**To:** Design team
**Subject:** Kick-off, six-rotor crop-spraying drone, 10 litres

We sell through farm-machinery dealers. Their customers, small spraying contractors, want a machine that one person can take to a field, run all day and repair with parts ordered from the catalogue. We plan 1,000 a year. It is a middle-priced product: cost counts, but a machine lost in the season costs us the dealer.

**What it must do**
- Carry 10 litres (10 kg) of spray. Take-off mass must not exceed 25 kg, the limit of its legal class.
- Spray at least 2 litres a minute over a strip 4 m wide from 2 m up, without dripping once shut off.
- Empty a full tank and fly two minutes besides on one battery, with a quarter of the charge left.
- Draw no more than 3.6 kW in a loaded hover.
- Lift at least 1.8 times its greatest take-off weight at full throttle.

**What it must fit**
- The packs and chargers that dealers already stock: 44.4 V, 16 Ah, 190 x 140 x 82 mm, 4.15 kg.
- A pickup bed beside the water drum: stowed, no more than 1.05 m by 1.05 m.

**How it is used**
- Up to 30 flights a day in season. Setting up, stowing and changing the battery need one person and no tools.
- Landings on rough ground: it must survive twice its take-off weight, all on one side of the landing gear.
- 0 to 45 °C, dust, drifting pesticide, and a wash with a hose each evening.

Processes and suppliers are open. Tell us plainly where a target can't be met.

**Design reasoning**

**What 25 kg asks of each rotor**

At 25 kg each rotor lifts 25 x 9.81 / 6 = 41 N. I size the arms for twice that, 82 N, which also covers the 1.8 times asked for. A landing at twice the weight on one side puts 2 x 245 / 2 = 245 N on each of two legs.

**Propellers between the power limit and the pickup**

I choose 584 mm (23 inch) propellers. The estimate for hover is 3,900 rpm and 1.2 N m, so six shafts take 6 x 1.2 x 408 rad/s = 2.9 kW, about 3.5 kW from the battery. At equal thrust, power rises as diameter falls: 457 mm propellers would need 3.5 x 584 / 457 = 4.5 kW. With 711 mm ones, the same tip gap and the same hinge, the arms grow by 127 mm and the stowed machine passes 1.1 m.

The rotors stand 702 mm from the centre and from each other, which leaves 118 mm between tips.

**Folding with nozzles hanging below**

Each arm hinges 318 mm out on an upright pin, 30 mm beside the tube's axis, and swings 115 degrees. All six go the same way round and are folded in turn; the first waits part-way until the others are in. Stowed, the machine measures about 0.95 x 0.88 m.

Folding downward loses. The nozzle tips hang 256 mm below the arm and 384 mm beyond the hinge, so they swing on a 462 mm radius from a hinge 468 mm above the ground. That leaves 6 mm on a flat floor and nothing in a field.

Folded rotors stand only 431 mm apart, so one-piece propellers would foul each other or stick far out. The blades therefore pivot and lie back along the arm.

**A lock that carries the flight load**

In hover the hinge sees 41 x 0.384 = 16 N m, and 31 N m at full load. A latch beside the pin would put this through small contacts that wear loose. Instead, root and knuckle end in half-round tongues that share a 42 x 4 mm thread and a taper, and a hand-turned sleeve closes over both. It lets go after three turns and slides back.

If the root's tongue carries everything, the section at its thread root (1,170 mm³) sees 30 N m / 1,170 mm³ = 26 MPa, without the thread's notch. Notch, fatigue, damp and heat have yet to be set against the nylon's strength, and the tongue thickened if they call for it. The carbon tube, 30 mm with a 1.5 mm wall, sees 82 x 310 / 912 = 28 MPa where it leaves the knuckle. The eight-sided aluminium inner tube, 36 mm across flats, sees about 36 MPa at its outer bolt hole. Spacers inside it keep the bolts from crushing it.

**Direct drive in a pod still to be sealed**

A 180 rpm/V motor gives 0.053 N m/A.

| | Needed | Available |
|---|---|---|
| Hover | 1.2 N m, 23 A | 1.6 N m continuous |
| Twice the thrust | about 2.4 N m at 5,600 rpm | 3 N m peak |

No reducer is needed. Two 6900 bearings sit in one bore of the pod's post, so they are in line. An end screw clamps inner rings, spacer and bell. The controller is potted onto a finned cover, and a foam gasket closes the split. Water can still get in through the bearing bore and through the outer tube, which is open at the fold: sealed bearings and a bung round the leads have to be added. The motor stays open: water drains out, and twelve slots in the bell draw air up through the windings whichever way it turns.

The blades are PA6-GF30, like most of the mouldings. At 6,000 rpm a 46 g blade pulls about 2.1 kN. A boss 10 mm tall round the bore keeps the estimated peak there to 52 MPa. What damp nylon bears at 45 °C, start after start, must be worked out before release, and the boss enlarged if that is less.

**Body, tank and battery between the legs**

The body is a moulded tub, 332 mm across its arm faces, with a ribbed bed for each tube. Two flat plates would be cheaper to tool, but would need a separate sealed box for the electrics. The power board lies in a central well, with the autopilot on a deck above it.

The tank lies on clamps on the four legs, and the battery lies on top of it, 290 to 372 mm above the ground and below the height of the propellers. The user lifts it 8 mm over a low lip and slides it out at the tail. A bay in the body would need the canopy opened for each of 30 changes a day.

The legs are 19.05 x 1.2 mm tube, leaning 21 degrees. With the foot free to slide, 245 N gives 36 N m at the upper bolt hole. Over 214 mm³ that is 168 MPa, against about 275 MPa yield for 6061-T6.

**Getting the liquid out evenly**

Four 110 degree tips hang under the front and rear pairs of rotors, 351 mm either side of the centre line. From 2 m their fans span 2 x 2.0 x tan 55° + 0.7 = 6.4 m before downwash narrows them. Size 015 tips pass about 0.59 l/min each at 3 bar, 2.4 in all. A bought diaphragm pump is rated at 5 l/min; what it gives at 3 bar plus the losses in strainer, meter and hoses has to be read from its curve. The nozzles have anti-drip valves.

**Processes at 1,000 machines, 6,000 arms and 12,000 blades**

- Body, hinges, sleeves, blades and leg fittings repay injection moulds. They need draft, even walls and holes that side cores can reach.
- The pods are die-cast A380, with only the bearing bore, post and threads machined.
- Bells and shafts are turned, so that magnets and bearings run true.
- The tank is rotationally moulded: one closed HDPE shape with a 3 mm wall. Its 24 threaded inserts sit in blind pockets, so no screw opens the wall.
- Tubes are sawn and mostly drilled in jigs; metal plates are laser-cut; gaskets are die-cut.

Stators with their magnet rings, controllers, bearings, pump, flow meter, nozzles, autopilot and connectors are bought.

**Leads and hoses**

A loaded hover draws 80 A, a climb 140 A, and six motors at their peak 288 A. The autopilot ends any draw over 140 A after 3 s, so full thrust comes only in short bursts. The battery plug takes 150 A, and 300 A for 10 s; it is an anti-spark type because it is joined at every change. An 8 AWG pair runs to the board, and a 12 AWG pair runs inside each arm. Loose turns beside the hinge give 70 mm of slack, and the fold takes 51. Leads from below enter the body through sealing grommets, and those of the arms through rubber bungs in the tubes. Hoses are 12 mm on the suction side, 8 mm under the arms and 6 mm inside the drop tubes, all in push-in fittings.

Each arm's pair has a 60 A fuse on the board. One motor's share of the peak is 288 / 6 = 48 A, and a fuse with less to spare might blow in flight and stop a rotor. Without fuses, a shorted lead would be left to the pack's protection: at the pack's 400 A, 3.3 mm² of copper passes the 200 °C that silicone stands after about 1.5 s. The fuse is specified to blow within 1 s at 360 A. It is soldered in, so a blown one is replaced with the board.

The battery plug is the only isolator, and it is joined below the propellers. The status light at the tail therefore has a sealed push button. From power-up the autopilot holds all six motors off until the button is pressed, and for 15 s more, in which the user can walk some 10 m away. Only then can the radio arm them.

**Assembly and repair**

Board, legs and skids go onto the body first. Each arm is built complete with its pod, bolted in by two M4 screws and plugged in. Deck, tank with pump, nozzles and hoses follow, then canopy and propellers. A contractor can replace an arm after taking off the canopy and, to reach the arm's power plug, the deck; a spraying arm's hose is pulled from its tee as well. A propeller comes off with four screws.

**Check against the brief**

| Target | Verdict |
|---|---|
| 10 litres | Tank drawn for it; to be confirmed by filling |
| 25 kg with a full tank | **Missed**: 15.8 dry + 10 = 25.8 kg. At best 9 litres stay legal |
| 2 l/min | 2.4 at 3 bar; to be tested |
| 4 m strip | 6.4 m by geometry; to be tested in downwash |
| No drip | To be tested |
| Quarter of charge left | 7 min x 80 A = 9.3 of 16 Ah, 42% left; to be tested |
| 3.6 kW hover | **Missed** at 45 °C by estimate: 80 A x 44.4 V = 3.55, and the thin air there adds some 5%, which makes 3.7. The propeller must be reworked to draw less, then tested |
| 1.8 times weight | About 2, for 3 s at a time; to be tested |
| Stocked battery | Met for nominal size, mass and voltage, with 0.5 mm free at each end; the spread of real packs to be tested. The pack needs the 150 A plug; whether stocked packs and chargers have it is a question to the dealers, still open |
| 1.05 m stowed | Met, about 0.95 x 0.88 m |
| No tools | Met: sleeves, clips, straps and plug work by hand. One person has 15.8 kg to carry, which is to be tried |
| 30 flights a day | Wear of sleeve, pivots and plug to be tested |
| One-sided landing | Leg tubes stay below yield by calculation if both share the load; skids, nylon seats and tees to be tested |
| Heat, dust, washing | Washing is **missed** until the pods are sealed; then all three are to be tested |
| Middle price | Not costed |

The dry mass is a budget. The pieces as drawn may well come out a kilogram heavier, which would leave about 8 litres. Each kilogram over the budget costs a litre of spray, so the first machine is weighed before the fill mark is set. Ten litres leave 25 - 10 = 15 kg for the dry machine, so it must lose 0.8 kg, or 1.8 if the pieces do come out heavier, and on top of that whatever the pod seals and the catches called for below will weigh. The battery is fixed, so the saving has to be sought across frame and drives, 10.4 kg in the budget; how much they can give has to be worked out, and may cost strength in a hard landing.

There are two weak spots, and both stay open. The lock sleeve is only hand tight, with no second catch, so it belongs on the pre-flight list. One that works loose lets an arm fold in flight, so each sleeve needs a spring catch against turning back, opened by hand. That need is missed so far. Three things have to be worked out: where the catch can stand clear of the clip, the lugs and the folded neighbours, how deep it must bite into the sleeve, and how strong its spring must be. Glass-filled blades need a taller root than carbon-filled ones would, and how long it lasts is unproven.

The model that follows has no catches or pod seals yet, and still carries the weight to be lost and the propellers to be reworked. All four hold up its release.

design.py (build123d, millimetres) builds the pieces and their assembly, and ends with product, the parts list, where each made piece names the folder of its shop programs. Part 1 of 4:

FILE: design.py
"""Six-rotor crop sprayer, 10 litres: folding arms, direct-drive pods, tank, pump and four nozzles."""

import math
from functools import cache

from build123d import *


# ---- Layout. The nose points to +y; arm 0 points to +x and the others follow anticlockwise.
ARMS = range(6)
SPRAY_ARMS = (1, 2, 4, 5)
VALVE_SIDES = (-90, 90, 90, -90)  # where each nozzle's valve points, from its arm
ROTOR_R = 702
ARM_Z = 468
ROTOR_PHASES = (80, -19, -47, 0, 38, -50)
DRAFT = 1
CORE_DRAFT = 0.6
CAST_DRAFT = 3
M3_CLEAR, M4_CLEAR, M5_CLEAR = 3.4, 4.5, 5.3
M4_PIVOT, M5_PIVOT = 4.2, 5.2
TAPPING_PILOT, RIVET_HOLE = 2.5, 3.3
PIN_HOLE = 3.1  # for a 3 mm dowel or a screw's tip
M4_WASHER, M5_WASHER, M4_WASHER_SEAT = (4.3, 9, 0.8), (5.3, 10, 1), 9.4

# ---- Body; heights from the arm axis
FACE_R, FACE_HALF = 166, 40
WAIST = (137, 60)
RIM_Z, CHINE_Z, BELLY_Z = 26, -26, -42
BODY_WALL, BODY_FLOOR = 3.5, 3
WELL_R, WELL_WALL, WELL_TOP = 70, 3.4, 16
RING_RIBS, RIB, RIB_TOP = (108, 140), 2.6, 0
BED_HALF, BED_TOP, BED_UNDER = 22, 10, -21.5
BED_CELLS = ((76, 91), (93, 110), (112, 129), (131, 147))
CHINE_SLOTS = (((155.5, 161), (1, 5.5)), ((149.5, 161), (7.5, 12)), ((149.5, 161), (14, 18.5)))
ARM_BOLTS, ARM_BOLT_SEAT = (92, 148), -22
GROMMET_Y, GROMMET_HOLE = 103, 20
REAR_LEADS = ((-3.6, 0, 6), (3.6, 0, 6))  # x, y and diameter in the grommet
FRONT_LEADS = ((3.5, -2, 5), (-3.5, -2, 3), (-3, 3.5, 2), (2.5, 4.5, 3))  # pump, flow meter, pump's signal, antenna
LEAD_GRIP = 0.3  # the holes of grommets and bungs are so much smaller than their leads
BREATHER_X, BREATHER_HOLE, BREATHER = 30, 4, (12, 0.3)  # membranes let air to the barometer and keep spray out
END_SEAT_Y = 162.6  # flat seats for the status light and the camera panel
PANEL_W, PANEL_H, PANEL_T, PANEL_SCREW_X = 80, 38, 2.5, 32
CAMERA_WINDOW = (44, 24)
PANEL_RECESS, PANEL_GASKET_T = (58, 34, 1), 1.5  # foam, squeezed by a third
LIGHT_Z, LIGHT_WINDOW = 13, (14, 12)
BOARD_INSERT, SEAT_INSERT, BOSS_D = (3, 4, 5), (4, 5, 6), 9  # thread, outside, length

# ---- Canopy
GASKET_T, GASKET_GAP = 3, 2  # foam, squeezed by a third when the canopy meets its pillars
CANOPY_WALL = 2.2
SKIRT_TOP, SKIRT_LEAN = 40, 2
DOME_RINGS = ((0.74, 0.7, 54), (0.42, 0.4, 68))  # share of the width, share of the length, height
CROWN_Z, SPINE_R, SPINE_HALF, SPINE_FLANK = 85, 335, 45, 32
SCOOPS = (([(80, 16), (128, 30), (104, 78)], (104, 40, 50)), ([(124, 9), (158, 16), (141, 46)], (139, 22, 42.5)))
PILLAR_L, CANOPY_SEAT = 20, 41

# ---- Electrics in the well
BOARD_AF, BOARD_T, BOARD_Z = 124, 2, -31
BOARD_SCREWS = [(sx * 48, sy * 28) for sx in (-1, 1) for sy in (-1, 1)]
SOCKET_R, SOCKET_H, PLUG_H = 46, 8, 14
XT60_PINS, XT30_PINS, WIRE_HOLE = (4.5, 7.2), (2.7, 5), 4.4  # hole and pitch; 8 AWG leads
BATTERY_PADS, AUX_SOCKETS = ((-9, -22), (9, -22)), ((-11, 57), (11, 57))
FUSE_R, FUSE = 36.5, (7, 12, 5)  # one beside each arm's socket
DECK_PILLAR, DECK_AF, DECK_T = 50, 150, 2
DECK_SLOT_R, DECK_SLOT = 62, (30, 10)
AUTOPILOT, REGULATOR, RECEIVER = (54, 72, 20), (18, 36, 14), (18, 36, 12)
AVIONICS_X = 42
SENSOR, SENSOR_AT, SENSOR_EYE = (20, 10, 34), (-9, -55), (11, 24)  # the eye's bore and height

# ---- Inner arm
TUBE_AF, TUBE_WALL, TUBE_START = 36, 1.5, 74
GLUE_PLAY = 0.3  # at the bottom of the arm's two sockets, filled with epoxy
ARM_SPACER = (4.5, 7, TUBE_AF - 2 * TUBE_WALL - 0.3)
BUNG_FLANGE, BUNG_L, BUNG_GRIP, BUNG_TONGUE = 1.5, 4.5, 0.25, (6, 12)
ARM_LEAD, SIGNAL_LEAD = 4.8, 2  # 12 AWG in a sleeve against chafing
BUNG_LEADS = ((9, 2, ARM_LEAD), (-9, 2, ARM_LEAD), (6, 10, SIGNAL_LEAD))  # y, z, diameter
COLLAR_D, COLLAR_L, COLLAR_RIBS, SEAL_D = 52, 16, 36, 46
SEAL_BEAD, SEAL_BEAD_Z, SEAL_LIP = 0.8, 8, (1.5, 4.3, 1.3)  # lip: thick, long, proud
MAST_R, MAST_D, MAST_WALL, MAST_L, MAST_SEAT, FOOT_L = 198, 12.7, 1, 74, 22, 20
ANTENNA_D, ANTENNA_H = 66, 13
TIE_R, TIE_W, TIE_T, HOSE_DROP = (240, 520), 5, 1.2, 32

# ---- Fold; x from the pivot
HINGE_R, PIVOT_Y, FOLD = 318, 30, 115
ROOT_AF, ROOT_L, ROOT_END = 43, 58, 3
ROOT_RIVETS, ROOT_SEAT = (-46, -16), 22.5
LUG_IN, LUG_OUT, EYE_R, PIN_D = 17.8, 23.4, 8.2, 8
PIN_TURNED, PIN_L = PIN_D - 0.05, 2 * LUG_IN - 0.1
BAND_END = 13
LOCK_D, LOCK_PITCH, LOCK_DEPTH, LOCK_END, LOCK_TURNS = 42, 4, 1.2, 31, 9
LOCK_FIRST, LOCK_ROOT_W, NUT_ROOT_W, NUT_R = BAND_END + 2.6, 1.3, 1.5, LOCK_D / 2 + 0.2  # 60 degree flanks
NUT_FROM, NUT_RELIEF = 18.5, (28, 34)
CONE, CONE_SLOPE = ((43, 19.6), (48, 18.6)), 0.2  # the taper that the sleeve draws together
BARREL_R, KNUCKLE_END, TUBE_SEAT, DOWEL_X = 17.5, 74, 24, 64
DOWEL_D = 3
SLEEVE_D, SLEEVE_RIBS, SLEEVE_NOSE = 47, 28, BARREL_R + 0.2
SLEEVE_MOUTH, SLEEVE_GRIP, SLEEVE_SHOULDER, SLEEVE_THROAT = BAND_END + 2.2, 49, 52, 58.5  # the mouth stands off the band, so that the taper always closes first
CLIP_AT, CLIP_SWING, CLIP_REACH, CLIP_T, CLIP_BOSS = (2, -30), 145, 51.5, 5, 11
CLIP_NECK, JAW_W, JAW_WALL, JAW_CATCH, JAW_END = 14, 10, 5, 1.6, 10.5  # a folded arm pulls free at about 45 N
CARBON_D, CARBON_WALL = 30, 1.5

# ---- Drive pod; from the rotor axis on the tube's axis
POD_R, POD_TOP, POD_BOTTOM, POD_WALL, FIN_Z = 35, 12, -12, 2.4, -18
POD_TAIL, POD_TUBE_END, POD_NOSE, POD_BARREL = -90, -46, 44, 17.6
CLAMP_SCREWS = [(x, y) for x in (-73, -63) for y in (-21.4, 21.4)]  # tightened to 0.8 N m, to clear the next arm's tongue when folded
NOSE_SCREWS = [(38.5, y) for y in (-13, 13)]
EAR_TOP, EAR_REACH, CLAMP_BAND, NOSE_TOP = 6, 25.4, 19, 4
POD_SCREWS = [*[(x, y, EAR_TOP) for x, y in CLAMP_SCREWS], *[(x, y, NOSE_TOP) for x, y in NOSE_SCREWS]]
CLAMP_GAP = 0.2  # the screws squeeze the tube by so much at most, then the ears meet
PEG_X, PEG_HOLE, PEG_TIP = -58, 5.1, 12.6  # a peg in each half enters the tube's cross hole, and sets the rotor upright
POD_GASKET_T, POD_GAP = 1.5, 1  # foam, squeezed by a third
POD_NECK, POD_NECK_ROOM = ((-59, 16), (-16, 30)), ((POD_TUBE_END + 2, 18), (-16, 27.2))
FIN_PITCH, MOUNT_SCREW_X = 6, 18
MOUNT_BOSS_TOP, MOUNT_DRILL, MOUNT_TAP = -6.6, 9.5, 8.4  # the mount's holes are blind; depths at full diameter, without the drill's point
POST_D, POST_TOP, BEARING_D, BEARING_W, SHAFT_D = 27, 32, 22, 6, 10  # 6900 bearings
BEARING_SEAT = BEARING_D + 0.02  # H7; retaining compound holds the outer rings when the casting is hot
BEARING_Z = (9.5, 24.5)
PHASE_X, PHASE_PLUG, PHASE_PITCH, PHASE_LEAD = 21.5, (20.5, 8.2), 6.5, 4.2  # three 12 AWG leads
PHASE_SOCKET_Z, PHASE_SOCKET_H, PHASE_CUP = POD_BOTTOM + POD_WALL + 5.1, 5, 7.5
STATOR_D, STATOR_H, STATOR_Z, SLOTS, MAGNETS = 62, 15, 16.5, 24, 28
BELL_D, BELL_SPIGOT, BELL_TOP, BELL_RIM, BELL_WEB, BELL_PAD, RING_Z = 69.4, 66.4, 42, 37.5, 35, 33, 15.5
FAN_SLOTS, FAN_W, FAN_R, FAN_ROOF = 12, 10, 23.5, 1.5  # they draw 2 litres of air a second up through the windings, and throw it out under the bell's top
BELL_UNDERSIDE = [(6.8, BEARING_Z[1] + BEARING_W), (6.8, BELL_PAD), (16, BELL_PAD), (18, BELL_WEB), (BELL_SPIGOT / 2 - 0.4, BELL_WEB),
                  (BELL_SPIGOT / 2, BELL_WEB + 0.4), (BELL_SPIGOT / 2, BELL_RIM), (BELL_D / 2, BELL_RIM)]
SHAFT_HEAD, SHAFT_TURNED, SHAFT_END, SHAFT_DRILL, SHAFT_TAP = (14, 2), SHAFT_D - 0.01, BEARING_Z[0] + 0.3, 14, 9.5
SPACER = (BEARING_D - 3, BEARING_D - 0.1, BEARING_Z[1] - BEARING_Z[0] - BEARING_W)
INNER_SPACER = (SHAFT_D + 0.2, 13, SPACER[2])
HUB_T, TOP_PLATE_T, BLADE_ROOT_T = 6.35, 2.28, 6
BLADE_BOSS_D, BLADE_BOSS_H = 20, 10  # at 6000 rpm a blade pulls 2.1 kN, 52 MPa at the bore; 22 MPa in hover. Taller than in carbon-filled nylon
BLADE_WASHER, BLADE_BORE = (12.2, 22, 0.5), 12
FRICTION_RING, RING_ROOM = (12, 2), 1.5  # an O-ring, squeezed by a quarter, gives the blade 0.5 N m of friction
RING_COLLAR = (16.8, 1.2)  # stands on the boss, round the ring
BLADE_BUSH = (M5_PIVOT, BLADE_BORE - 0.2, BLADE_WASHER[2] + BLADE_BOSS_H + RING_ROOM)
HUB_SPACER = (3.2, 5, BLADE_BUSH[2])
HUB_SCREWS = [(sx * 5.5, sy * 11) for sx in (-1, 1) for sy in (-1, 1)]
BLADE_PIVOT, BLADE_EYE, BLADE_NECK_R, BLADE_SWING = 22, 16.5, 5, 96
BLADE_ROWS = (  # from the pivot, trailing edge, leading edge, pitch angle, thickness, edge thickness
    (19, -12, 12, 0, BLADE_ROOT_T, BLADE_ROOT_T),
    (32, -15, 13.5, 7, 5.8, 4.2),
    (50, -22, 17, 16, 5.4, 1.8),
    (75, -30, 21, 19, 4.6, 1.2),
    (105, -31, 21, 16, 4, 1.1),
    (140, -27, 19, 12.5, 3.5, 1.1),
    (175, -23, 16, 10.5, 3, 1.1),
    (210, -19, 13, 9, 2.6, 1.1),
    (245, -15, 8, 8, 2, 1.1),
    (270, -11, -1, 7, 1.5, 1.1),
)
BLADE_Z = BELL_TOP + HUB_T + BLADE_WASHER[2] + BLADE_BOSS_H / 2
TOP_PLATE_Z = BELL_TOP + HUB_T + BLADE_BUSH[2]

# ---- Nozzles; heights from the arm axis
DROP_D, DROP_WALL, DROP_TOP, DROP_END = 15.875, 1.5, -40, -194
DROP_HOLE, DROP_HOLE_Z = 10, -82
DROP_DOWEL_Z, DROP_DOWEL_L = -55, 20
NOZZLE_SOCKET, NOZZLE_SCREW_Z, NOZZLE_SEAT = (21, 16), 9, 12.3  # from the end of the drop tube
NOZZLE_STEM, NOZZLE_HOSE_Z = (11.2, 24), 8  # the push-in inlet inside the tube, and its stop
MOUNT_L, MOUNT_SEAT = 56, 4
VALVE_Z, CAP_Z = -18, -36  # from the end of the drop tube

# ---- Landing gear; stations are measured up the leg from the skid's axis
LEG_D, LEG_WALL, LEG_LEAN, LEG_Y = 19.05, 1.2, 21, 65
SKID_X, SKID_L, FOAM_D, FOAM_L = 257, 486, 38, 160
SKID_Z, FOAM_BORE = FOAM_D / 2, LEG_D - 0.6
LEG_TOP = (ARM_Z + BELLY_Z - SKID_Z) / math.cos(math.radians(LEG_LEAN))
LEG_TOP_X = SKID_X - LEG_TOP * math.sin(math.radians(LEG_LEAN))
TEE_FLOOR, TEE_BOLT, TEE_TOP, TEE_HALF = 12.5, 29, 42, 15
SEAT_FLOOR, SEAT_BOLT, SEAT_END, SEAT_FLANGE = -9, -28, -45, 5
SEAT_SCREWS = [(x, y) for x in (-20, 4) for y in (-18.5, 18.5)]
SEAT_PLAN, SEAT_GUSSET = (-26, 16, -24, 24), 3
SOCKET_D, BOLT_SEAT, HEAD_SEAT, HEAD_BORE, SLIT = 25.6, 13, 12, 6, 1.6
LEG_TIE_REACH, HOSE_TIE, LEAD_TIE, MAIN_TIE = 19, 250, 330, 384
WRAP_FROM, WRAP_H, WRAP_T, WRAP_GAP = 46, 140, 1.5, 2
CLAMP_H, CLAMP_REACH, CLAMP_SCREW_X, CLAMP_EAR = 14, 52, 16, 5

# ---- Tank; heights from its widest line
TANK_Z, TANK_WALL, TANK_ROUND = 217, 3, 12
TANK_TOP, TANK_BOTTOM, KEEL_Z, SHOULDER_Z = 65, -45, -60, 97
TANK_HALF, TANK_TAIL, TANK_NOSE, TANK_TAIL_LEAN, TANK_TAIL_UNDER = 145, -155, 258, 4, 20  # inside the rounding
NECK_Y, NECK_D, NECK_TOP, NECK_PITCH = 195, 100, 99, 3.5
NECK_BORE, NECK_SPIGOT, NECK_FLANGE = 91, 98, (108, 3)
DENT_R = 6
FLANK_DENT = ((149, 200, -20, 14), 22, (12, 1, 12, LEG_LEAN))  # plan and floor inside the rounding, and the lean of its four sides
FACET_DENT = ((9.5, 40, -11, 11), 18, (6, 1, 6, 7))
TAIL_DENT = ((57, 100, -200, -167), 42, (1, 1, TANK_TAIL_LEAN, 8))
SHOULDER_NUTS = [(x, y) for x in (-103, 103) for y in (-80, 72)]
BAFFLES = (-50, 40)
OUTLET_Y, OUTLET_D = 45, 16
WELL_NUT_D, WELL_NUT_L, WELL_NUT_POCKET = 6, 10, 11
WELL_NUT_FLANGE, PLATE_NUT_FLANGE = 1.5, 3.5  # the taller ones leave room for the straps under the plate
TAIL_NUTS = [(x, lean, z) for lean, rows in ((TANK_TAIL_LEAN, (8, 46)), (-TANK_TAIL_UNDER, (-8, -27))) for x in (-38, 38) for z in rows]
PLATE_W, PLATE_Y, PLATE_T = 156, (-118, 104), 1.9
PLATE_SCREWS = [(x, y) for x in (-40, 40) for y in (-110, 96)]
BATTERY, BATTERY_Y = (140, 190, 82), -7
PAD, PAD_X = (24, 180, 3), 46  # higher than the screws' heads
LIPS, LIP_W, LIP_R, LIP_RELIEF = ((-1, 11.5), (1, 20)), 44, 2, 3  # end and height: the battery is lifted over the low one at the tail
LIP_PAD = (40, 7, 1.5)
STRAP_Y, STRAP_W, STRAP_T = (-86, 45), 20, 2
BRACKET_T, BRACKET_DEPTH, BRACKET_HALF, BRACKET_WIDE, BRACKET_Y, BRACKET_R = 1.52, 12, 29, 52, (-108, -12), 1.6
BRACKET_SCREWS = [(x, y) for x in (-39, 39) for y in (-70, -22)]
PUMP_Y, PUMP_FOOT, PUMP_PORT = -105, 30, (14, -6)
PUMP_SCREWS = [(x, y) for x in (-18, 18) for y in (-80, -40)]
PLATE_Z = TANK_Z + TANK_TOP + PLATE_NUT_FLANGE
BATTERY_Z = PLATE_Z + PLATE_T + PAD[2]
BRACKET_Z = TANK_Z + KEEL_Z - WELL_NUT_FLANGE - BRACKET_T - BRACKET_DEPTH
PUMP_Z = BRACKET_Z - PUMP_FOOT
TANK_SEAT = (TANK_Z - SKID_Z) * math.cos(math.radians(LEG_LEAN)) + (SKID_X - TANK_HALF) * math.sin(math.radians(LEG_LEAN)) - TANK_ROUND

BASE = (Align.CENTER, Align.CENTER, Align.MIN)
CUT = Mode.SUBTRACT


# ---------------------------------------------------------------- Sketches and plain solids


def slope(angle):
    return math.tan(math.radians(angle))


def turned(point, angle):
    """A point of the plan, turned about the origin."""
    c, s = math.cos(math.radians(angle)), math.sin(math.radians(angle))
    return (point[0] * c - point[1] * s, point[0] * s + point[1] * c)


def outline(points, plane=Plane.XY, radius=0):
    """A closed sketch through the points, with rounded corners if a radius is given."""
    with BuildSketch(plane) as sketch:
        Polygon(*points, align=None)
        if radius:
            fillet(sketch.vertices(), radius)
    return sketch.sketch


def oblong(x0, x1, y0, y1):
    return [(x0, y0), (x1, y0), (x1, y1), (x0, y1)]


def regular(sides, across_flats):
    """Corners of a regular polygon with a flat toward +x."""
    return [turned((across_flats / 2, across_flats / 2 * slope(180 / sides)), 360 / sides * k) for k in range(sides)]


def mirrored(half):
    """A whole outline from its right half, which runs from the tail to the nose."""
    return [*half, *[(-x, y) for x, y in reversed(half)]]


def inset(points, by):
    """An anticlockwise outline with every side moved inward."""
    out = []
    for before, at, after in zip([points[-1], *points], points, [*points[1:], points[0]]):
        a, b = (Vector(at) - Vector(before)).normalized(), (Vector(after) - Vector(at)).normalized()
        shift = Vector(-a.Y - b.Y, a.X + b.X) * (by / (1 + a.dot(b)))
        out.append((at[0] + shift.X, at[1] + shift.Y))
    return out


def faceted(rings):
    """A solid with flat facets between rings of (outline, height)."""
    rows = [[Vector(x, y, z) for x, y in points] for points, z in rings]
    facets = [rows[0], rows[-1]]
    for low, high in zip(rows, rows[1:]):
        for k in range(len(low)):
            a, b, c, d = low[k - 1], low[k], high[k], high[k - 1]
            if abs((b - a).cross(d - a).normalized().dot(c - a)) < 1e-7:
                facets.append([a, b, c, d])
            else:
                facets += [[a, b, c], [a, c, d]] if abs(a.X) > abs(b.X) else [[a, b, d], [b, c, d]]
    return Solid(Shell([Face(Wire.make_polygon(corners)) for corners in facets])).fix()


def drafted(points, z0, z1, draft=CORE_DRAFT):
    """A prism that has the outline at z0 and narrows toward z1."""
    return faceted([(points, z0), (inset(points, abs(z1 - z0) * slope(draft)), z1)])


def rod(start, end, d, draft=0):
    """A round pin of diameter d at its start, narrowing toward its end by the draft."""
    way = Vector(end) - Vector(start)
    plane = Plane(start, z_dir=way)
    if draft:
        return Solid.make_cone(d / 2, d / 2 - way.length * slope(draft), way.length, plane)
    return Solid.make_cylinder(d / 2, way.length, plane)


def block(x0, x1, y0, y1, z0, z1):
    return Solid.make_box(x1 - x0, y1 - y0, z1 - z0, Plane((x0, y0, z0)))


def about_z(profile, mode=Mode.ADD):
    """Revolves a section of (radius, z)."""
    revolve(outline(profile, Plane.XZ), Axis.Z, mode=mode)


def about_x(profile, mode=Mode.ADD):
    """Revolves a section of (x, radius)."""
    revolve(outline(profile, Plane.XZ), Axis.X, mode=mode)


def ring(bore, outside, length):
    with BuildPart() as part:
        Cylinder(outside / 2, length, align=BASE)
        Cylinder(bore / 2, length, align=BASE, mode=CUT)
    return part.part


ALONG_X = Plane.YZ.location  # lays a piece's z along x
BODY_PLAN = mirrored([(x, s * y) for s in (-1, 1) for x, y in [(FACE_R, FACE_HALF), WAIST, turned((FACE_R, -FACE_HALF), 60), turned((FACE_R, FACE_HALF), 60)][::s]])
LEG_CORNERS = [(side, end) for side in (1, -1) for end in (-1, 1)]
LEG_SCREWS = [(side * (LEG_TOP_X + x), side * (end * LEG_Y + y)) for side, end in LEG_CORNERS for x, y in SEAT_SCREWS]


# ---------------------------------------------------------------- Body and canopy


def tub(wall, top=RIM_Z):
    """The body's skin, or with a wall the room inside it."""
    chine, floor = CHINE_Z + wall * slope(22.5), BELLY_Z + min(wall, BODY_FLOOR)
    lean = wall + (RIM_Z - chine) * slope(DRAFT)
    return faceted([(inset(BODY_PLAN, lean + chine - floor), floor), (inset(BODY_PLAN, lean), chine), (inset(BODY_PLAN, wall + (RIM_Z - top) * slope(DRAFT)), top)])


def arm_window(arm, reach=FACE_R + 2):
    """The opening for an inner tube. Side cores draw along x or y only, so the four slanted ones are skewed under their collars"""
    section, start = regular(8, TUBE_AF + 0.2), FACE_R - BODY_WALL - 2
    if arm % 3 == 0:
        return drafted(section, start, reach, -DRAFT).moved(Rot(0, 0, 60 * arm) * ALONG_X)
    sx, sy = (1 if arm in (1, 5) else -1), (1 if arm < 3 else -1)
    skewed = sorted(((sx * turned((FACE_R if t < 0 else start + 1, t), 60)[0], z) for t, z in section), key=lambda p: math.atan2(p[1], p[0] - sx * FACE_R / 2))
    core = drafted(skewed, -sy * 125, -sy * reach, -CORE_DRAFT).moved(Plane.XZ.location)
    return core.split(Plane((*turned((start, 0), 60 * arm), 0), z_dir=(*turned((1, 0), 60 * arm), 0)), Keep.TOP)


def end_window(size, z, end, start, reach=FACE_R + 2):
    """A drafted oblong opening in the nose (end 1) or tail (end -1)."""
    w, h = size
    return drafted(oblong(-w / 2, w / 2, z - h / 2, z + h / 2), -end * start, -end * reach, -DRAFT).moved(Plane.XZ.location)


def end_openings(end, reach=FACE_R + 2):
    """Seat and window for the camera panel or the status light."""
    inner = END_SEAT_Y - BODY_WALL - 1
    if end > 0:
        return [end_window((PANEL_W + 1, PANEL_H + 1), 0, 1, END_SEAT_Y, reach), end_window(CAMERA_WINDOW, 0, 1, inner, reach)]
    return [end_window((28, 23), LIGHT_Z, -1, END_SEAT_Y, reach), end_window(LIGHT_WINDOW, LIGHT_Z, -1, inner, reach)]


def make_body():
    floor, arms = BELLY_Z + BODY_FLOOR, [Rot(0, 0, 60 * k) for k in ARMS]
    with BuildPart() as coring:  # the rib grid under one arm
        cells = [(xs, (1, BED_HALF - 3.2)) for xs in BED_CELLS] + list(CHINE_SLOTS)
        add([drafted(oblong(*xs, *sorted(s * y for y in ys)), BELLY_Z - 1, BED_UNDER) for xs, ys in cells for s in (-1, 1)])
        add([rod((x, 0, BED_UNDER + 1), (x, 0, BELLY_Z - 2), M4_WASHER_SEAT + 4.2, CORE_DRAFT) for x in ARM_BOLTS], mode=CUT)
        add([rod((x, 0, BELLY_Z - 1), (x, 0, ARM_BOLT_SEAT), M4_WASHER_SEAT + 0.4, CORE_DRAFT) for x in ARM_BOLTS])
    with BuildPart() as body:
        # Ring ribs and the wall of the well
        for r, wall, top in [*((r - RIB / 2, RIB, RIB_TOP) for r in reversed(RING_RIBS)), (WELL_R, WELL_WALL, WELL_TOP)]:
            add(drafted(regular(6, 2 * (r + wall)), floor - 1, top))
            add(drafted(regular(6, 2 * r), floor - 2, top + 1, -CORE_DRAFT), mode=CUT)
        # A bed and a channel for each tube, and notches for the cables
        add([drafted(oblong(WELL_R + 1.7, FACE_R, -BED_HALF, BED_HALF), floor - 1, BED_TOP).moved(a) for a in arms])
        half = TUBE_AF / 2
        add([drafted(oblong(TUBE_START - BUNG_FLANGE - 0.1, FACE_R + 5, -half - 0.1, half + 0.1), -half, RIM_Z, -CORE_DRAFT).moved(a) for a in arms], mode=CUT)
        add([drafted(oblong(WELL_R - 5, TUBE_START + 2, -14, 14), -14, RIM_Z, -DRAFT).moved(a) for a in arms], mode=CUT)
        add([drafted(oblong(-13, 13, s * WELL_R - 22, s * WELL_R + 22), -24, RIM_Z, -DRAFT) for s in (-1, 1)], mode=CUT)
        # Bosses for the board, the leg seats and the camera panel
        add([rod((x, y, floor - 1), (x, y, BOARD_Z), BOSS_D, DRAFT) for x, y in BOARD_SCREWS + LEG_SCREWS])
        add([drafted(oblong(x - 3.2, x + 3.2, END_SEAT_Y - 8, FACE_R), floor - 1, 5) for x in (-PANEL_SCREW_X, PANEL_SCREW_X)])
        add(tub(BODY_FLOOR / 2), mode=Mode.INTERSECT)
        add(tub(0).cut(tub(BODY_WALL, RIM_Z + 1)))
        add([s.moved(a) for a in arms for s in coring.solids()], mode=CUT)
        add([*(arm_window(k) for k in ARMS), *end_openings(1), *end_openings(-1)], mode=CUT)
        # Holes
        add([rod((x, 0, ARM_BOLT_SEAT - 1), (x, 0, 0), M4_CLEAR).moved(a) for a in arms for x in ARM_BOLTS], mode=CUT)
        add([rod((x, y, BOARD_Z), (x, y, floor), BOARD_INSERT[1]) for x, y in BOARD_SCREWS], mode=CUT)
        add([rod((x, y, BELLY_Z), (x, y, BOARD_Z - 2.5), SEAT_INSERT[1]) for x, y in LEG_SCREWS], mode=CUT)
        add([rod((0, s * GROMMET_Y, BELLY_Z), (0, s * GROMMET_Y, floor), GROMMET_HOLE) for s in (-1, 1)], mode=CUT)
        add([rod((x, 0, BELLY_Z), (x, 0, floor), BREATHER_HOLE) for x in (-BREATHER_X, BREATHER_X)], mode=CUT)
        add([rod((x, END_SEAT_Y, 0), (x, END_SEAT_Y - 9, 0), TAPPING_PILOT) for x in (-PANEL_SCREW_X, PANEL_SCREW_X)], mode=CUT)
    return body.part


@cache
def canopy_form(wall):
    """The canopy's skin, or with a wall the room under it: a faceted dome, an arched spine and eight scoops."""
    foot, drop = RIM_Z + GASKET_GAP - bool(wall), wall * 1.1
    skirt = [(inset(BODY_PLAN, wall + SKIRT_LEAN * (z - RIM_Z - GASKET_GAP) / (SKIRT_TOP - RIM_Z - GASKET_GAP)), z) for z in (foot, SKIRT_TOP - wall * 0.8, CROWN_Z + 5)]
    dome = [([(x * wide, y * long) for x, y in BODY_PLAN], z - drop) for wide, long, z in DOME_RINGS]
    top, run = SPINE_R - drop, 70
    spine = [(-SPINE_HALF, top), (SPINE_HALF, top), (SPINE_HALF + run, top - run * slope(SPINE_FLANK)), (SPINE_HALF + run, 200), (-SPINE_HALF - run, 200), (-SPINE_HALF - run, top - run * slope(SPINE_FLANK))]
    with BuildPart() as form:
        revolve(outline(spine, Plane.XY.offset(CROWN_Z - SPINE_R)), Axis((0, 0, CROWN_Z - SPINE_R), (1, 0, 0)), 180)
        add(faceted(skirt[::2]), mode=Mode.INTERSECT)
        add(faceted([*skirt[:2], *dome]))
        for rim, (x, y, z) in SCOOPS:
            for sx, sy in ((1, 1), (1, -1), (-1, 1), (-1, -1)):
                rings = [([(sx * (x + (u - x) * f), sy * (y + (v - y) * f)) for u, v in rim], z - drop + 16 * (f - 0.1)) for f in (0.1, 1.1)]
                add(faceted(rings), mode=CUT)
    return form.part


def make_canopy():
    screws = [turned((ARM_BOLTS[1], 0), 60 * k) for k in ARMS]
    with BuildPart() as canopy:
        add([rod((x, y, DOME_RINGS[0][2]), (x, y, TUBE_AF / 2 + PILLAR_L), M4_WASHER_SEAT + 5, DRAFT) for x, y in screws])
        add(canopy_form(CANOPY_WALL / 2), mode=Mode.INTERSECT)
        add(canopy_form(0).cut(canopy_form(CANOPY_WALL)))
        add([rod((x, y, CANOPY_SEAT), (x, y, CROWN_Z), M4_WASHER_SEAT, -DRAFT) for x, y in screws], mode=CUT)
        add([rod((x, y, RIM_Z), (x, y, CANOPY_SEAT), M4_CLEAR) for x, y in screws], mode=CUT)
    return canopy.part


def make_canopy_gasket():
    """Closed-cell nitrile foam with an adhesive back."""
    with BuildPart() as gasket:
        extrude(outline(BODY_PLAN), GASKET_T)
        extrude(outline(inset(BODY_PLAN, BODY_WALL)), GASKET_T, mode=CUT)
    return gasket.part


def make_camera_panel():
    """Blanks the camera bay in the nose; its back is on z = 0."""
    (w, h), (wide, high, deep) = CAMERA_WINDOW, PANEL_RECESS
    with BuildPart() as panel:
        extrude(outline(oblong(-PANEL_W / 2, PANEL_W / 2, -PANEL_H / 2, PANEL_H / 2), radius=5), PANEL_T)
        add(drafted(oblong(-w / 2 - 3, w / 2 + 3, -h / 2 - 3, h / 2 + 3), PANEL_T, 12, 25))
        add(drafted(oblong(-w / 2 - 1.4, w / 2 + 1.4, -h / 2 - 1.4, h / 2 + 1.4), 0, 12 - PANEL_T, 25), mode=CUT)
        add(drafted(oblong(-wide / 2, wide / 2, -high / 2, high / 2), 0, deep, DRAFT), mode=CUT)
        with Locations((-PANEL_SCREW_X, 0), (PANEL_SCREW_X, 0)):
            Hole(M3_CLEAR / 2)
    return panel.part


PANEL_GASKET = inset(oblong(-PANEL_RECESS[0] / 2, PANEL_RECESS[0] / 2, -PANEL_RECESS[1] / 2, PANEL_RECESS[1] / 2), 0.2)
PANEL_GASKET_W = 3.5


def make_panel_gasket():
    with BuildPart() as gasket:
        extrude(outline(PANEL_GASKET), PANEL_GASKET_T)
        extrude(outline(inset(PANEL_GASKET, PANEL_GASKET_W)), PANEL_GASKET_T, mode=CUT)
    return gasket.part


def make_board():
    with BuildPart() as board:
        extrude(outline(regular(6, BOARD_AF)), BOARD_T)
        with Locations(*BOARD_SCREWS):
            Hole(1.6)
        with PolarLocations(SOCKET_R, len(ARMS)):
            with GridLocations(1, XT60_PINS[1], 1, 2):
                Hole(XT60_PINS[0] / 2)
        with Locations(*AUX_SOCKETS):
            with GridLocations(XT30_PINS[1], 1, 2, 1):
                Hole(XT30_PINS[0] / 2)
        with Locations(*BATTERY_PADS):
            Hole(WIRE_HOLE / 2)
    return board.part


def make_deck():
    with BuildPart() as deck:
        with BuildSketch():
            add(outline(regular(6, DECK_AF), radius=12))
            with PolarLocations(DECK_SLOT_R, len(ARMS)):
                SlotOverall(*DECK_SLOT, rotation=90, mode=CUT)
            with Locations(*BOARD_SCREWS):
                Circle(M3_CLEAR / 2, mode=CUT)
        extrude(amount=DECK_T)
    return deck.part


# ---------------------------------------------------------------- Inner arm


def make_inner_tube():
    """Eight-sided aluminium extrusion; x from its inner end."""
    length = HINGE_R - TUBE_START
    with BuildPart() as tube:
        extrude(outline(regular(8, TUBE_AF), Plane.YZ), length)
        extrude(outline(regular(8, TUBE_AF - 2 * TUBE_WALL), Plane.YZ), length, mode=CUT)
        add([rod((r - TUBE_START, 0, -TUBE_AF), (r - TUBE_START, 0, TUBE_AF), M4_CLEAR) for r in ARM_BOLTS], mode=CUT)
        for y, z in ((TUBE_AF, 0), (0, TUBE_AF)):
            add([rod((length + x, -y, -z), (length + x, y, z), RIVET_HOLE) for x in ROOT_RIVETS], mode=CUT)
    return tube.part


def make_root_collar():
    r, lean = COLLAR_D / 2 - 0.7, COLLAR_L * slope(DRAFT)
    with BuildPart() as collar:
        about_z([(0, 0), (r, 0), (r - lean, COLLAR_L - 1.5), (r - lean - 1.5, COLLAR_L), (0, COLLAR_L)])
        add([drafted(oblong(r - 1.5, COLLAR_D / 2, -1.2, 1.2), 0, COLLAR_L - 3, DRAFT).moved(Rot(0, 0, 360 / COLLAR_RIBS * k)) for k in range(COLLAR_RIBS)])
        add(rod((0, 0, 0), (0, 0, COLLAR_L - 2.5), SEAL_D, CORE_DRAFT), mode=CUT)
        extrude(outline(regular(8, TUBE_AF + 0.4)), COLLAR_L, mode=CUT)
    return collar.part


def make_arm_seal():
    """A bead grips the tube inside the collar, and a lip presses on the body"""
    (thick, long, proud), r, top = SEAL_LIP, SEAL_D / 2, COLLAR_L - 2.5
    bore = [(0.2, long - proud), (0.2, SEAL_BEAD_Z - 2.5), (SEAL_BEAD, SEAL_BEAD_Z - 1), (SEAL_BEAD, SEAL_BEAD_Z + 1), (0.2, SEAL_BEAD_Z + 2.5), (0.2, top)]
    with BuildPart() as seal:
        about_z([(0, long - proud), (r - thick - 0.2, long - proud), (r - thick - 0.1, -proud), (r - 0.1, -proud), (r, 0.5), (r, top - 1), (r - 1, top), (0, top)])
        add(faceted([(regular(8, TUBE_AF - 2 * grip), z) for grip, z in bore]), mode=CUT)
    return seal.part


def make_tube_bung():
    """Seals the inner tube's end round the leads and covers its sawn edge; a tongue carries both spacers to their bolts. x from the tube's end"""
    bore, (wide, high), spacers = TUBE_AF - 2 * TUBE_WALL, BUNG_TONGUE, [(r - TUBE_START, 0) for r in ARM_BOLTS]
    with BuildPart() as bung:
        extrude(outline(regular(8, TUBE_AF - 0.4), Plane.YZ), -BUNG_FLANGE)
        add(faceted([(regular(8, bore + 2 * grip), x) for grip, x in ((BUNG_GRIP, 0), (BUNG_GRIP, BUNG_L - 1.5), (-0.5, BUNG_L))]).moved(ALONG_X))
        with BuildSketch():
            add(outline(oblong(BUNG_L - 1, spacers[1][0], -wide / 2, wide / 2)))
            with Locations(*spacers):
                Circle(ARM_SPACER[1] / 2 + 2)
                Circle(ARM_SPACER[1] / 2 - 0.1, mode=CUT)
        extrude(amount=high / 2, both=True)
        add([rod((-BUNG_FLANGE, y, z), (BUNG_L, y, z), d - LEAD_GRIP) for y, z, d in BUNG_LEADS], mode=CUT)
    return bung.part


def make_mast_foot():
    """A slit collar on the inner tube, which runs along x, with a socket for the mast."""
    half, out = FOOT_L / 2, TUBE_AF / 2 + 3
    with BuildPart() as foot:
        for end in (-half, half):
            add(drafted(regular(8, 2 * out), 0, end, DRAFT).moved(ALONG_X))
            add(drafted(oblong(-5, 5, -out - 10, -out + 1), 0, end / 2).moved(ALONG_X))
        add(rod((0, 0, out - 1), (0, 0, MAST_SEAT + 20), MAST_D + 6, DRAFT))
        for end in (-half, half):
            add(drafted(regular(8, TUBE_AF), 0, end, -CORE_DRAFT).moved(ALONG_X), mode=CUT)
            add(drafted(oblong(-0.8, 0.8, -out - 12, -out + 5), 0, end, -CORE_DRAFT).moved(ALONG_X), mode=CUT)
        add(rod((0, 0, MAST_SEAT), (0, 0, MAST_SEAT + 21), MAST_D + 0.05, -CORE_DRAFT), mode=CUT)
        add(rod((0, -8, -out - 5), (0, 8, -out - 5), M3_CLEAR), mode=CUT)
    return foot.part


def make_mast():
    return ring(MAST_D - 2 * MAST_WALL, MAST_D, MAST_L)


# ---------------------------------------------------------------- Fold


def lock_profile(inner, relief=0):
    """Half of the thread and of the taper, which root and knuckle share; the knuckle's taper is relieved, so that the sleeve closes the root's onto it."""
    return [(BAND_END + 0.3, inner), (BAND_END + 0.3, LOCK_D / 2), (LOCK_END, LOCK_D / 2), (LOCK_END + 0.8, CONE[0][1] + 0.1), *[(x, r - relief) for x, r in CONE], (CONE[1][0] + 0.3, inner)]


def thread_turns(root, mouth, wide, z, turns):
    """The groove of the lock's thread about z, turn by turn: so wide at its root radius, and opening to the radius of its mouth."""
    flare = wide / 2 + abs(mouth - root) * slope(30)
    with BuildPart() as groove:
        with BuildLine():
            Helix(LOCK_PITCH, LOCK_PITCH, root, center=(0, 0, z))
        sweep(outline([(mouth, z - flare), (mouth, z + flare), (root, z + wide / 2), (root, z - wide / 2)], Plane.XZ), is_frenet=True)
    return [groove.part.moved(Pos(0, 0, k * LOCK_PITCH)) for k in range(turns)]


@cache
def lock_grooves():
    """The coarse thread of root and knuckle, which shows when the arm is folded."""
    return [turn.moved(ALONG_X) for turn in thread_turns(LOCK_D / 2 - LOCK_DEPTH, LOCK_D / 2 + 0.3, LOCK_ROOT_W, LOCK_FIRST, 5)]


def root_moulding():
    cx, cy = CLIP_AT
    lug = [(-9, 0), (-8.8, -5), (BAND_END - 0.1, -5), (BAND_END, 0), (BAND_END - 0.5, PIVOT_Y + 3), (6, PIVOT_Y + 9), (-7, PIVOT_Y + 9), (-12, PIVOT_Y + 4), (-12.4, 14), (-12.6, 8)]
    stop = [(cx + x, cy + y) for x, y in (turned((reach, CLIP_T / 2), CLIP_SWING - 180) for reach in (4, 10))]
    with BuildPart() as root:
        # The tongue and the band at its root lie on the side away from the pivot
        about_x([(0, BARREL_R), (0, LOCK_D / 2 + 0.4), (BAND_END, LOCK_D / 2 + 0.4), *lock_profile(BARREL_R)[1:]])
        add(block(-1, KNUCKLE_END, 0, LOCK_D, -LOCK_D, LOCK_D), mode=CUT)
        for groove in lock_grooves():
            add(groove, mode=CUT)
        barrel = extrude(outline(regular(8, ROOT_AF), Plane.YZ.offset(-ROOT_L)), ROOT_L + ROOT_END + 1, mode=Mode.PRIVATE)
        for s in (-1, 1):
            barrel = barrel.split(Plane((ROOT_END, 0, 0), z_dir=(1, s * slope(DRAFT), 0)), Keep.BOTTOM)
        add(barrel)
        # Two lugs for the pivot, with a fan of pockets
        for s in (-1, 1):
            plate = extrude(outline(lug, Plane.XY.offset(s * (LUG_IN - 1))), s * (LUG_OUT - LUG_IN + 1), mode=Mode.PRIVATE)
            add(plate.split(Plane((0, PIVOT_Y, s * LUG_IN), z_dir=(0, -slope(CORE_DRAFT), s)), Keep.TOP))
            for angle in (-128, -97, -66):
                pocket = [(x, PIVOT_Y + y) for x, y in (turned(p, angle) for p in ((7.5, -1.1), (15, -3), (15, 3), (7.5, 1.1)))]
                extrude(outline(pocket, Plane.XY.offset(s * LUG_OUT)), -2 * s, mode=CUT)
            add(block(-10.5, 10, 3.5, 13.5, *sorted((s * ROOT_AF / 2, s * LUG_OUT))), mode=CUT)
        # Boss and stop for the clip
        extrude(outline([(cx - 5.65, -15), (cx - 5.5, cy), (cx, cy), *stop, (BAND_END - 0.3, cy - 2), (BAND_END - 0.1, -15)]), CLIP_BOSS, both=True)
        add(rod((cx, cy, -CLIP_BOSS), (cx, cy, CLIP_BOSS), 11))
        hollow = [(cx + x, cy + y) for x, y in ((-2.8, 8.2), (-2.8, 4.9), (3.4, 4.9), (5.2, 1.6), (8, 0), (8, 8.2))]
        add([drafted(hollow, s * CLIP_BOSS, s * 1.4) for s in (-1, 1)], mode=CUT)
        # Rivet seats on four sides, and the round pads between them
        ways = [(0, 1), (0, -1), (1, 0), (-1, 0)]
        add([rod((x, 20 * y, 20 * z), (x, ROOT_SEAT * y, ROOT_SEAT * z), 8) for x in ROOT_RIVETS for y, z in ways])
        add([rod((sum(ROOT_RIVETS) / 2, 0, 20 * s), (sum(ROOT_RIVETS) / 2, 0, 23 * s), 13) for s in (-1, 1)])
        # Socket for the tube, cable way, and the bed of the knuckle
        add(drafted(regular(8, TUBE_AF + GLUE_PLAY), 0, -ROOT_L - 1, -CORE_DRAFT).moved(ALONG_X), mode=CUT)
        add(rod((-1, 0, 0), (ROOT_END + 1, 0, 0), 27), mode=CUT)
        about_x([(ROOT_END - 0.8, 0), (ROOT_END - 0.1, BARREL_R + 0.05), (KNUCKLE_END, BARREL_R + 0.05), (KNUCKLE_END, 0)], CUT)
        add([rod((x, 0, 0), (x, 24 * y, 24 * z), RIVET_HOLE) for x in ROOT_RIVETS for y, z in ways], mode=CUT)
        add([rod((cx, cy, 0), (cx, cy, z), M4_PIVOT, -CORE_DRAFT) for z in (-15, 15)], mode=CUT)
    return root.part


def make_hinge_root():
    with BuildPart() as root:
        add(root_moulding())
        with Locations((0, PIVOT_Y)):
            Hole(M5_PIVOT / 2)
    return root.part


def knuckle_bore():
    """The cable way, a stop ring, and the socket for the carbon tube with its lead-in."""
    r = (CARBON_D + GLUE_PLAY) / 2
    mouth = r + (KNUCKLE_END - TUBE_SEAT) * slope(CORE_DRAFT)
    with BuildPart() as bore:
        about_x([(ROOT_END, 0), (ROOT_END, r + 0.2), (TUBE_SEAT - 3, r), (TUBE_SEAT - 2, r - 1.8), (TUBE_SEAT, r - 1.8), (TUBE_SEAT, r), (KNUCKLE_END - 0.5, mouth), (KNUCKLE_END, mouth + 0.3), (KNUCKLE_END, 0)])
    return bore.part


def knuckle_moulding():
    heel = turned((-EYE_R, ROOT_AF / 2 - PIVOT_Y), -FOLD)  # meets the root when the arm is folded
    flanks = [turned((-EYE_R + 0.3, 0), -FOLD), heel, turned((0, -EYE_R + 0.3), -FOLD)]
    link = [(ROOT_END + 1.2, 1), (BAND_END + 0.55, 1), (BAND_END + 0.55, PIVOT_Y - 6), (6, PIVOT_Y + 4.5), (0, PIVOT_Y), (ROOT_END + 1.2, PIVOT_Y - 6)]
    hollow = [(6.9, 0), (10.9, 0), (10.9, PIVOT_Y - 6.6), (8.4, PIVOT_Y - 2.8), (6.9, PIVOT_Y - 6)]
    high = LUG_IN - 0.4
    with BuildPart() as knuckle:
        about_x(lock_profile(BARREL_R - 1, 0.1))
        add(block(0, KNUCKLE_END, -LOCK_D, 0.1, -LOCK_D, LOCK_D), mode=CUT)
        for groove in lock_grooves():
            add(groove, mode=CUT)
        for z in (-high, high):
            add(drafted(link, 0, z))
            add(drafted([(x, PIVOT_Y + y) for x, y in [(0, 0), *flanks]], 0, z))
            add(rod((0, PIVOT_Y, 0), (0, PIVOT_Y, z), 2 * EYE_R, CORE_DRAFT))
            add(drafted(hollow, z * 1.05, z / 12), mode=CUT)
        about_x([(ROOT_END + 0.5, 0), (ROOT_END + 0.5, BARREL_R - 0.5), (ROOT_END + 1, BARREL_R), (KNUCKLE_END - 0.5, BARREL_R), (KNUCKLE_END, BARREL_R - 0.5), (KNUCKLE_END, 0)])
        add(knuckle_bore(), mode=CUT)
        add([rod((0, PIVOT_Y, 0), (0, PIVOT_Y, z), PIN_D - 1, -CORE_DRAFT) for z in (-LUG_IN, LUG_IN)], mode=CUT)
    return knuckle.part


def make_hinge_knuckle():
    with BuildPart() as knuckle:
        add(knuckle_moulding())
        for place, d in (((0, PIVOT_Y), PIN_D), ((DOWEL_X, 0), PIN_HOLE)):
            with Locations(place):
                Hole(d / 2)
    return knuckle.part


def make_hinge_pin():
    """Clamped between the lugs by the pivot bolt; the knuckle turns on it."""
    r, length = PIN_TURNED / 2, PIN_L
    with BuildPart() as pin:
        about_z([(M5_PIVOT / 2, 0), (r - 0.3, 0), (r, 0.3), (r, length - 0.3), (r - 0.3, length), (M5_PIVOT / 2, length)])
    return pin.part


def sleeve_moulding():
    """z runs out along the arm from the pivot."""
    mouth, r, nose, throat = SLEEVE_MOUTH, SLEEVE_D / 2, SLEEVE_NOSE, SLEEVE_THROAT
    (x0, r0), (x1, r1) = CONE
    taper = [(r0 + CONE_SLOPE, x0 - 1), (r1 - 2 * CONE_SLOPE, x1 + 2)]
    with BuildPart() as sleeve:
        about_z([(0, mouth), (r + 0.4, mouth), (r, SLEEVE_SHOULDER), (r - 2.2, throat + 3), (r - 2.4, KNUCKLE_END - 1), (r - 3.4, KNUCKLE_END), (0, KNUCKLE_END)])
        ribs = [drafted(oblong(r - 1, r + 1.2, -1.3, 1.3), mouth, SLEEVE_GRIP), drafted(oblong(r - 3.2, r - 1.7, -1, 1), throat, KNUCKLE_END - 2)]
        add([rib.moved(Rot(0, 0, 360 / SLEEVE_RIBS * k)) for rib in ribs for k in range(SLEEVE_RIBS)])
        about_z([(0, mouth), (NUT_R + 0.6, mouth), (NUT_R + 0.1, mouth + 0.5), (NUT_R + 0.05, NUT_FROM), (r0 + 0.5, NUT_FROM + 0.6), *taper, (nose, throat), (nose + 0.2, KNUCKLE_END), (0, KNUCKLE_END)], CUT)
    return sleeve.part


def make_lock_sleeve():
    """The thread is chased on the lathe and runs out in a relief"""
    with BuildPart() as sleeve:
        add(sleeve_moulding())
        add(rod((0, 0, NUT_RELIEF[0]), (0, 0, NUT_RELIEF[1]), 2 * NUT_R + 0.1), mode=CUT)
        for turn in thread_turns(NUT_R, CONE[0][1] + 0.1, NUT_ROOT_W, LOCK_FIRST - LOCK_PITCH / 2, 4):
            add(turn, mode=CUT)
    return sleeve.part

def make_arm_clip():
    """Swings out, and its jaws snap round the folded neighbour's tube. Its pivot is the z axis, and it lies stowed toward -x."""
    ear, r = CLIP_BOSS + 3.5, CARBON_D / 2
    catch, end = CLIP_REACH + math.sqrt(r ** 2 - (r - JAW_CATCH) ** 2), CLIP_REACH + JAW_END
    side = [(-6.5, ear), (-18, ear), (r + JAW_WALL - CLIP_REACH, CLIP_NECK / 2), (r - CLIP_REACH, CLIP_NECK / 2)]
    mouth = [(-CLIP_REACH, r - JAW_CATCH), (-catch, r - JAW_CATCH), (-end, r - JAW_CATCH + (end - catch) * slope(30)), (-end, CARBON_D), (-end - r, CARBON_D)]
    pockets = [*[(-18, -10, z) for z in (-8.2, 0, 8.2)], *[(r + JAW_WALL - CLIP_REACH - 0.2, -20, z) for z in (-3.2, 3.2)]]
    with BuildPart() as clip:
        extrude(outline([*side, *[(x, -z) for x, z in reversed(side)]], Plane.XZ), CLIP_T / 2, both=True)
        for y in (-JAW_W / 2, JAW_W / 2):
            add(rod((-CLIP_REACH, 0, 0), (-CLIP_REACH, y, 0), CARBON_D + 2 * JAW_WALL, DRAFT))
        for y in (-JAW_W, JAW_W):
            add(rod((-CLIP_REACH, 0, 0), (-CLIP_REACH, y, 0), CARBON_D, -DRAFT), mode=CUT)
            add(drafted([*mouth, *[(x, -z) for x, z in reversed(mouth)]], 0, y, -DRAFT).moved(Plane.XZ.location), mode=CUT)
        for x0, x1, z in pockets:
            extrude(outline(oblong(x0, x1, z - 2.4, z + 2.4), Plane.XZ.offset(CLIP_T / 2)), -2.6, mode=CUT)
        for s in (-1, 1):
            with BuildSketch(Plane.XY.offset(s * CLIP_BOSS)):
                Circle(5.5)
                Polygon((0, -5.5), (0, 5.5), (-9.5, CLIP_T / 2), (-9.5, -CLIP_T / 2), align=None)
            extrude(amount=s * (ear - CLIP_BOSS))
        x, z = -24, pockets[-1][2]  # a pin behind this pocket rests on the root
        add(rod((x, CLIP_T / 2 - 1, z), (x, -CLIP_AT[1] - ROOT_AF / 2, z), 4, DRAFT))
        Hole(M4_PIVOT / 2)
    return clip.part


def make_outer_tube():
    """Roll-wrapped carbon tube; z from its inner end. Both cross holes are drilled in one jig."""
    with BuildPart() as tube:
        add(ring(CARBON_D - 2 * CARBON_WALL, CARBON_D, ROTOR_R + POD_TUBE_END - HINGE_R - TUBE_SEAT))
        add([rod((0, -20, x - TUBE_SEAT), (0, 20, x - TUBE_SEAT), d) for x, d in ((DOWEL_X, PIN_HOLE), (ROTOR_R - HINGE_R + PEG_X, PEG_HOLE))], mode=CUT)
    return tube.part


# ---------------------------------------------------------------- Drive pod


def both_sides(edge):
    """An anticlockwise outline about x from its edge on the +y side, which runs toward +x."""
    return [*[(x, -y) for x, y in edge], *reversed(edge)]


def pod_form(height, wall):
    """Half of the pod, from the split to the height: round case and neck. With a wall, the room inside."""
    s = math.copysign(1, height)
    z0, z1 = -s * bool(wall), height - s * wall
    r, lean = POD_R - wall, abs(z1) * slope(CAST_DRAFT)
    with BuildPart() as form:
        about_z([(0, z0), (r + abs(z0) * slope(CAST_DRAFT), z0), (r - lean, z1 - s * 1.5), (r - lean - 1.5, z1), (0, z1)])
        add(drafted(both_sides(POD_NECK_ROOM if wall else POD_NECK), z0, z1 - s * 0.4, CAST_DRAFT))
    return form.part


def pod_half(height):
    """What housing and cover share: the shell with its half of the tube clamp."""
    s = math.copysign(1, height)
    with BuildPart() as half:
        about_x([(POD_TAIL, 0), (POD_TAIL + 1, CLAMP_BAND), (CLAMP_SCREWS[-1][0] + 5.5, CLAMP_BAND), (CLAMP_SCREWS[-1][0] + 7, POD_BARREL), (POD_TUBE_END + 2, POD_BARREL),
                 (POD_TUBE_END + 9, abs(height) - 1), (POD_TUBE_END + 9, 0)])
        split(bisect_by=Plane.XY, keep=Keep.TOP if s > 0 else Keep.BOTTOM)
        add(pod_form(height, 0))
    return half.part


def pod_room(height):
    """The room for the controller, the cable way and the seat of the tube with its peg."""
    r, s = CARBON_D / 2, math.copysign(1, height)
    with BuildPart() as room:
        about_x([(POD_TAIL - 1, 0), (POD_TAIL - 1, r), (POD_TUBE_END + 0.1, r), (POD_TUBE_END + 0.9, r - 2), (POD_TUBE_END + 7, abs(height) - POD_WALL - 1.2), (POD_TUBE_END + 7.5, 0)])
        add(pod_form(height, POD_WALL))
        add(rod((PEG_X, 0, s * (r + 0.5)), (PEG_X, 0, s * PEG_TIP), PEG_HOLE - 0.05, CAST_DRAFT), mode=CUT)
    return room.part


NOSE_PLAN = both_sides(((POD_R - 6, 18), (POD_NOSE, 17)))
PHASE_PLAN = oblong(-PHASE_PLUG[1] / 2, PHASE_PLUG[1] / 2, -PHASE_PLUG[0] / 2, PHASE_PLUG[0] / 2)


def make_pod_housing():
    with BuildPart() as housing:
        add(pod_half(POD_TOP))
        add(drafted(NOSE_PLAN, 0, NOSE_TOP, CAST_DRAFT))
        add(drafted(oblong(CLAMP_SCREWS[0][0] - 4.5, CLAMP_SCREWS[-1][0] + 4.5, -EAR_REACH, EAR_REACH), 0, EAR_TOP, CAST_DRAFT))
        about_z([(0, POD_TOP - 1), (POST_D / 2 + 2, POD_TOP - 1), (POST_D / 2 + 1.7, STATOR_Z), (POST_D / 2, STATOR_Z), (POST_D / 2, POST_TOP), (0, POST_TOP)])
        add(pod_room(POD_TOP), mode=CUT)
        # One bore takes both bearings from below, against a lip at the top
        seat, r = BEARING_Z[1] + BEARING_W, BEARING_SEAT / 2
        about_z([(0, 0), (r + 0.4, 0), (r + 0.4, POD_TOP - POD_WALL), (r, POD_TOP - POD_WALL + 0.4), (r, seat), (r - 1.5, seat), (r - 1.5, POST_TOP), (0, POST_TOP)], CUT)
        add(drafted(inset(PHASE_PLAN, -0.1), POD_TOP, POD_TOP - POD_WALL - 1, -CAST_DRAFT).moved(Pos(PHASE_X, 0, 0)), mode=CUT)
        add([rod((x, y, top), (x, y, 0), M3_CLEAR + 0.3, CAST_DRAFT / 2) for x, y, top in POD_SCREWS], mode=CUT)
    return housing.part


def cover_casting():
    with BuildPart() as cover:
        # Cooling fins across the underside, and two bosses for a nozzle mount
        for k in range(-5, 5):
            x = (k + 0.5) * FIN_PITCH
            half = math.sqrt((POD_R - 2.5) ** 2 - (x - 1 if x < 0 else x + 1) ** 2 * 0.9)
            add(drafted(oblong(x - 1.2, x + 1.2, -half + 1, half - 1), POD_BOTTOM + 1, FIN_Z, CAST_DRAFT))
        for k, half in ((-6, 20), (-7, 18)):  # two more under the neck
            x = (k + 0.5) * FIN_PITCH
            add(drafted(oblong(x - 1.2, x + 1.2, -half, half), POD_BOTTOM + 1, FIN_Z, CAST_DRAFT))
        add([rod((x, 0, POD_BOTTOM + 1), (x, 0, FIN_Z), 7.6, CAST_DRAFT) for x in (-MOUNT_SCREW_X, MOUNT_SCREW_X)])
        add(pod_half(POD_BOTTOM))
        add(drafted(NOSE_PLAN, 0, POD_BOTTOM + 1, CAST_DRAFT))
        add([drafted(oblong(x - 3.8, x + 3.8, *sorted((y * 0.6, math.copysign(EAR_REACH, y)))), -POD_GAP, -9, CAST_DRAFT) for x, y in CLAMP_SCREWS])
        add(pod_room(POD_BOTTOM), mode=CUT)
        add(drafted(oblong(POD_R - 6, POD_NOSE + 1, -8, 8), POD_BOTTOM + 3.4, 1, -CAST_DRAFT), mode=CUT)
        add([rod((x, 0, POD_BOTTOM + 1), (x, 0, MOUNT_BOSS_TOP), 7.2, CAST_DRAFT) for x in (-MOUNT_SCREW_X, MOUNT_SCREW_X)])
        # The rim stands back for the gasket. Pads at the nose meet the housing; those of the clamp stop short, so that its screws squeeze the tube
        split(bisect_by=Plane.XY.offset(-POD_GAP), keep=Keep.BOTTOM)
        add([drafted(oblong(POD_R + 0.2, POD_NOSE - 1, *sorted((y - 3.4, y + 3.4))), -POD_GAP, 0, CAST_DRAFT) for _, y in NOSE_SCREWS])
        add([drafted(oblong(x - 3.8, x + 3.8, *sorted(math.copysign(v, y) for v in (POD_BARREL + 0.2, EAR_REACH))), -POD_GAP, -CLAMP_GAP, CAST_DRAFT) for x, y in CLAMP_SCREWS])
    return cover.part


def make_pod_cover():
    with BuildPart() as cover:
        add(cover_casting())
        add([rod((x, y, 0), (x, y, POD_BOTTOM), 3) for x, y in CLAMP_SCREWS + NOSE_SCREWS], mode=CUT)
        for x in (-MOUNT_SCREW_X, MOUNT_SCREW_X):
            add([rod((x, 0, FIN_Z), (x, 0, FIN_Z + depth), d) for d, depth in ((3, MOUNT_TAP), (2.5, MOUNT_DRILL))], mode=CUT)
    return cover.part


def pod_gasket_plan():
    """A horseshoe from one side of the tube round the case to the other, with a tongue over the light."""
    with BuildSketch() as plan:
        Circle(POD_R)
        add([outline(both_sides(POD_NECK)), outline(oblong(POD_TAIL + 1, POD_TUBE_END, -POD_BARREL, POD_BARREL)), outline(oblong(POD_R - 5, POD_R + 5, -9.3, 9.3))])
        Circle(POD_R - POD_WALL, mode=CUT)
        add([outline(both_sides(POD_NECK_ROOM)), outline(oblong(POD_TAIL, 0, -CARBON_D / 2, CARBON_D / 2))], mode=CUT)
    return plan.sketch


def make_pod_gasket():
    """Closed-cell nitrile foam with an adhesive back"""
    with BuildPart() as gasket:
        extrude(pod_gasket_plan(), POD_GASKET_T)
    return gasket.part


def make_bearing_spacer():
    return ring(*SPACER)


def make_inner_spacer():
    return ring(*INNER_SPACER)
